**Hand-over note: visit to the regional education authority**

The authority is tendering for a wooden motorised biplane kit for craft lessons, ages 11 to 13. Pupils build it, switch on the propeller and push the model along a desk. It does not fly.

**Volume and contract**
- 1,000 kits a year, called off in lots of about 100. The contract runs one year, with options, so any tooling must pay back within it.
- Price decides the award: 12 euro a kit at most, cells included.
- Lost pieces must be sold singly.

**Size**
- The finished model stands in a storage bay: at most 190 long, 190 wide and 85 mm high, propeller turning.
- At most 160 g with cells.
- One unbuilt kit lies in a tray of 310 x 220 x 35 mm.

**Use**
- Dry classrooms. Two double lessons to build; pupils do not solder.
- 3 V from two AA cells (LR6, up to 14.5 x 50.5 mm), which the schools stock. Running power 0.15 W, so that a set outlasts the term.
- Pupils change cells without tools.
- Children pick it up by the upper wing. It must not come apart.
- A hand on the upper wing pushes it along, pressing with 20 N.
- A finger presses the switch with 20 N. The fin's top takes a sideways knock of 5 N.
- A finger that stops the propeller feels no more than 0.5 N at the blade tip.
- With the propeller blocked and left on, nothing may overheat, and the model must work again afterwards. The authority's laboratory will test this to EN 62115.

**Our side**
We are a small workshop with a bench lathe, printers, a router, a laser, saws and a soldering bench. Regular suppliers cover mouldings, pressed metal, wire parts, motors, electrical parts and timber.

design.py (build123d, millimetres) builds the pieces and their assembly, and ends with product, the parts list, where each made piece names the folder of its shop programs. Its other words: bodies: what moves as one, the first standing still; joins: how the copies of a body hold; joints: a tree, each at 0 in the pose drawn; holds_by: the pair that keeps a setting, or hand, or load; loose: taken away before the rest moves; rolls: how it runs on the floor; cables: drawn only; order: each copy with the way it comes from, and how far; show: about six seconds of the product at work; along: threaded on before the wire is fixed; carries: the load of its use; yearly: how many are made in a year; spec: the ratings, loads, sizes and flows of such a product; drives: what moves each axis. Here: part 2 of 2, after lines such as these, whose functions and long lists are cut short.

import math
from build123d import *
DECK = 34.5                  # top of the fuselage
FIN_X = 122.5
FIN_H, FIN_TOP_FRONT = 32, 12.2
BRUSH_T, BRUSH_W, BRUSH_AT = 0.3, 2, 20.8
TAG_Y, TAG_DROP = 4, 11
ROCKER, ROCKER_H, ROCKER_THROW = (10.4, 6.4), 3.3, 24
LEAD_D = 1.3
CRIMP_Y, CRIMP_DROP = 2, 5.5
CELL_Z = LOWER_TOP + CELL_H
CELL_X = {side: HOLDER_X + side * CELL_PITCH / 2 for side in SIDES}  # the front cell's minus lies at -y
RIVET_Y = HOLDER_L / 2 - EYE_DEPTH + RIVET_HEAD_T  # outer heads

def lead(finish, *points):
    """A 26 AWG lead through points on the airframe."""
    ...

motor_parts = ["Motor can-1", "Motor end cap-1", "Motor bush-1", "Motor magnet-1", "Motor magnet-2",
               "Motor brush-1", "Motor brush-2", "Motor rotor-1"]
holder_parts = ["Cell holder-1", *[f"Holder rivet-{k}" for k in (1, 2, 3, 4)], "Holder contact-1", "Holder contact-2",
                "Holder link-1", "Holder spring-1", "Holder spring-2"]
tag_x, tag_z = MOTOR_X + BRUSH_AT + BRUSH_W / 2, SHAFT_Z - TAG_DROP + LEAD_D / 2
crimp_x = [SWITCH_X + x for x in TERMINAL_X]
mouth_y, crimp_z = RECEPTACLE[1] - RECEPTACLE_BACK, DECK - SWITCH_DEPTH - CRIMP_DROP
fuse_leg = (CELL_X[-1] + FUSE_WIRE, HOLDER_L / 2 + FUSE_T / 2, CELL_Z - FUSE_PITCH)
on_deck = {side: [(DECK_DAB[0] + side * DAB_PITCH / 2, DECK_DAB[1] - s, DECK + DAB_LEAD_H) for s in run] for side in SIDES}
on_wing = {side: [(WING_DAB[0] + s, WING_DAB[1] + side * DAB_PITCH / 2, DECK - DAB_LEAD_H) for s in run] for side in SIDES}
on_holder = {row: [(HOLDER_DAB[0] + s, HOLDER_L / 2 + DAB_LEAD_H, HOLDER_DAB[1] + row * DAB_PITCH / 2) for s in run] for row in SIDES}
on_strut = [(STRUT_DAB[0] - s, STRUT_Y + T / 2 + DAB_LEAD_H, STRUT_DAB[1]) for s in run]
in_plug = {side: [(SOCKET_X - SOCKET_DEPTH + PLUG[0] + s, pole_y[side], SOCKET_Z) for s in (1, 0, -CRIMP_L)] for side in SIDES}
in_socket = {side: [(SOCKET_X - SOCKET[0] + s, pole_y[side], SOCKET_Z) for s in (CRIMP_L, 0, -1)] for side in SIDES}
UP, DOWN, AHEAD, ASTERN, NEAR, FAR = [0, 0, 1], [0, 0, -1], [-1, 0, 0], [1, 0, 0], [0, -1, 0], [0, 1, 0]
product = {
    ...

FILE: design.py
    # One rail: 3 V from two AA cells in series, 0.05 A with the propeller and 0.53 A at most stalled, on 26 AWG leads (2 A).
    # Holder plus - fuse - red lead - plug and socket - red lead - motor - black lead - switch - black lead - socket and plug -
    # black lead - holder minus. The switch (3 A) is the stop; there is no driver, brake or sensor.
    # A stalled motor draws 0.29 A or more through the fuse's 2.5 to 4.5 ohm and trips it, which leaves the motor 0.23 W at most;
    # a start takes 0.2 s, too short to trip it.
    # The maker solders the leads to motor and holder, and crimps on their plugs.
    "cables": [
        lead("red plastic", fuse_leg, (44.4, 35.3, 40.2), (52.1, 38.1, 38), (56.3, 33.3, 39.4), (56.7, 32.6, 40.2), *on_holder[-1],
             (72, 32.6, 42), (77.5, 38, 41.3), (79, 44, 40.7), (77.5, 50, 40.2), (73.5, 54.2, 39.9), *in_plug[-1]),
        lead("black plastic", (CELL_X[1], RIVET_Y + LEAD_D / 2, CELL_Z), *on_holder[1],
             (73, 32, 44.5), (79.8, 37, 43.3), (82, 44, 42), (80, 51.5, 40.7), (75, 56.5, 40), *in_plug[1]),
        lead("red plastic", *in_socket[-1], (43, 54.8, 40.2), (37, 54.3, 39.8), (33.2, 54.4, 38.2), (31.6, 54.5, 34.7),
             (33.1, 54.7, 31.2), (36.8, 54.9, 30), (41.3, 55.2, 31.9), *on_wing[-1], (55.5, 53.3, 33.3), (58, 47.5, 33.2), (55.5, 41.5, 33.2),
             (49, 38, 33.2), (34, 36, 33.2), (27, 30.5, 34), (24.5, 21, 35.2), *on_deck[-1], (tag_x + BRUSH_W / 4, TAG_Y + BRUSH_T, tag_z)),
        lead("black plastic", *in_socket[1], (44, 57.4, 40.2), (38, 57, 39.8), (31.8, 57, 37.5),
             (29, 57.5, 33), (30.6, 58, 29.2), (34.9, 58.3, 27.9), (40.5, 58, 30.9), *on_wing[1], (59, 56.3, 31), (69.5, 46, 27), (80.5, 25, 21.5),
             (crimp_x[0], mouth_y + 3, crimp_z), (crimp_x[0], mouth_y, crimp_z), (crimp_x[0], CRIMP_Y, crimp_z)),
        lead("black plastic", (crimp_x[1], CRIMP_Y, crimp_z), (crimp_x[1], mouth_y, crimp_z), (crimp_x[1], mouth_y + 3, crimp_z),
             (85, 25, 24), (77.5, 36, 33), (72.5, 43, 41), (69, 47.7, 45.3), (65, 50.5, 46.8), *on_strut, (51, 52.3, 48), (44, 55, 51.8),
             (35.5, 55, 52.2), (31, 52.5, 49.7), (27.5, 48.5, 46.3), (24.8, 43.5, 43.2), (22, 37.5, 41.3), (20.8, 31, 39.8), (23, 23.5, 38.3),
             (25.8, 18, 36.3), *on_deck[1], (27.3, 3, 35.8), (26.6, -1.3, tag_z), (tag_x + BRUSH_W / 2, -TAG_Y, tag_z)),
    ],
    "order": [
        {"put": ["Fuselage-1"]},
        {"put": ["Motor rib-1", "Motor rib-2"], "from": UP, "travel": 15},
        {"put": motor_parts, "path": [[32, 0, 0], [0, 0, 30]]},  # dry up to its terminal block; then a fillet of epoxy at each rib
        {"put": ["Glue dab-1"], "from": [0, 1, 1], "travel": 25},  # each dab is laid on molten from a glue gun
        {"put": ["Lower wing-1"], "from": UP, "travel": 30},
        {"put": ["Gear bracket-1", "Gear bracket-2"], "from": DOWN, "travel": 20},
        {"put": ["Main axle-1"], "from": NEAR, "travel": 45},
        {"put": ["Main wheel-1"], "from": NEAR, "travel": 15},
        {"put": ["Main wheel-2"], "from": FAR, "travel": 15},
        {"put": ["Retaining ring-1"], "from": NEAR, "travel": 15},  # each is pushed home dry, and gets a drop of glue from outside
        {"put": ["Retaining ring-2"], "from": FAR, "travel": 15},
        {"put": ["Switch body-1", "Switch rocker-1"], "from": UP, "travel": 25},
        {"put": ["Blade receptacle-1", "Blade receptacle-2"], "from": DOWN, "travel": 10},
        # One grip across both cheeks holds the dry stack on the pin's shoulders; the spigots are glued from outside once the tabs are home.
        {"group": "tail gear", "steps": [
            {"put": ["Tail cheek-2"]},
            {"put": ["Tail pin-1"], "from": NEAR, "travel": 15},
            {"put": ["Tail wheel-2"], "from": NEAR, "travel": 15},
            {"put": ["Tail wheel-1"], "from": NEAR, "travel": 15},
            {"put": ["Tail cheek-1"], "from": NEAR, "travel": 15}]},
        {"put": ["@tail gear"], "from": DOWN, "travel": 20},
        {"put": ["Fin-1"], "from": UP, "travel": 15},
        {"put": ["Strut-1", "Strut-2"], "from": UP, "travel": 15},
        {"put": ["Lead socket-1"], "from": UP, "travel": 15},
        {"put": ["Glue dab-2"], "from": DOWN, "travel": 15},
        {"put": ["Small glue dab-1"], "from": FAR, "travel": 40},
        {"group": "wired holder", "steps": [
            {"put": holder_parts},
            {"put": ["Fuse-1"], "from": FAR, "travel": 10},
            {"put": ["Glue dab-3"], "from": FAR, "travel": 10}]},
        {"put": ["@wired holder"], "from": UP, "travel": 30},  # onto the brackets' pegs
        {"put": ["Lead plug-1"], "from": ASTERN, "travel": 15},
        {"put": ["Propeller-1"], "from": AHEAD, "travel": 15},
        {"put": ["Hub disc-1"], "from": AHEAD, "travel": 10},  # a flat face pushes both on until it meets the shaft's end
        {"put": ["Cell-1", "Cell-2"], "from": UP, "travel": 25},
        {"put": ["Upper wing-1"], "from": UP, "travel": 15},
    ],
    "show": [
        {"move": {"switch": ROCKER_THROW}, "seconds": 0.5},
        {"move": {"propeller": 720}, "seconds": 1.2, "steady": True},
        {"move": {"propeller": 3240, "roll": 200}, "seconds": 3, "steady": True},
        {"move": {"switch": 0, "propeller": 3600}, "seconds": 0.6, "steady": True},
        {"move": {"propeller": 3780}, "seconds": 0.7},
    ],
    "carries": [{"on": ["Upper wing-1"], "newtons": 20}],  # a hand that pushes it along, laid behind the main axle
    "spec": {"grams": 133, "size": [167, 170, 74], "volts": 3, "watts": 0.15,
             "loads": [{"on": "Switch body-1", "newtons": 20, "way": DOWN},
                       {"on": "Fin-1", "newtons": 5, "way": FAR, "at": [FIN_X + FIN_TOP_FRONT, 0, DECK + FIN_H]}]},
}
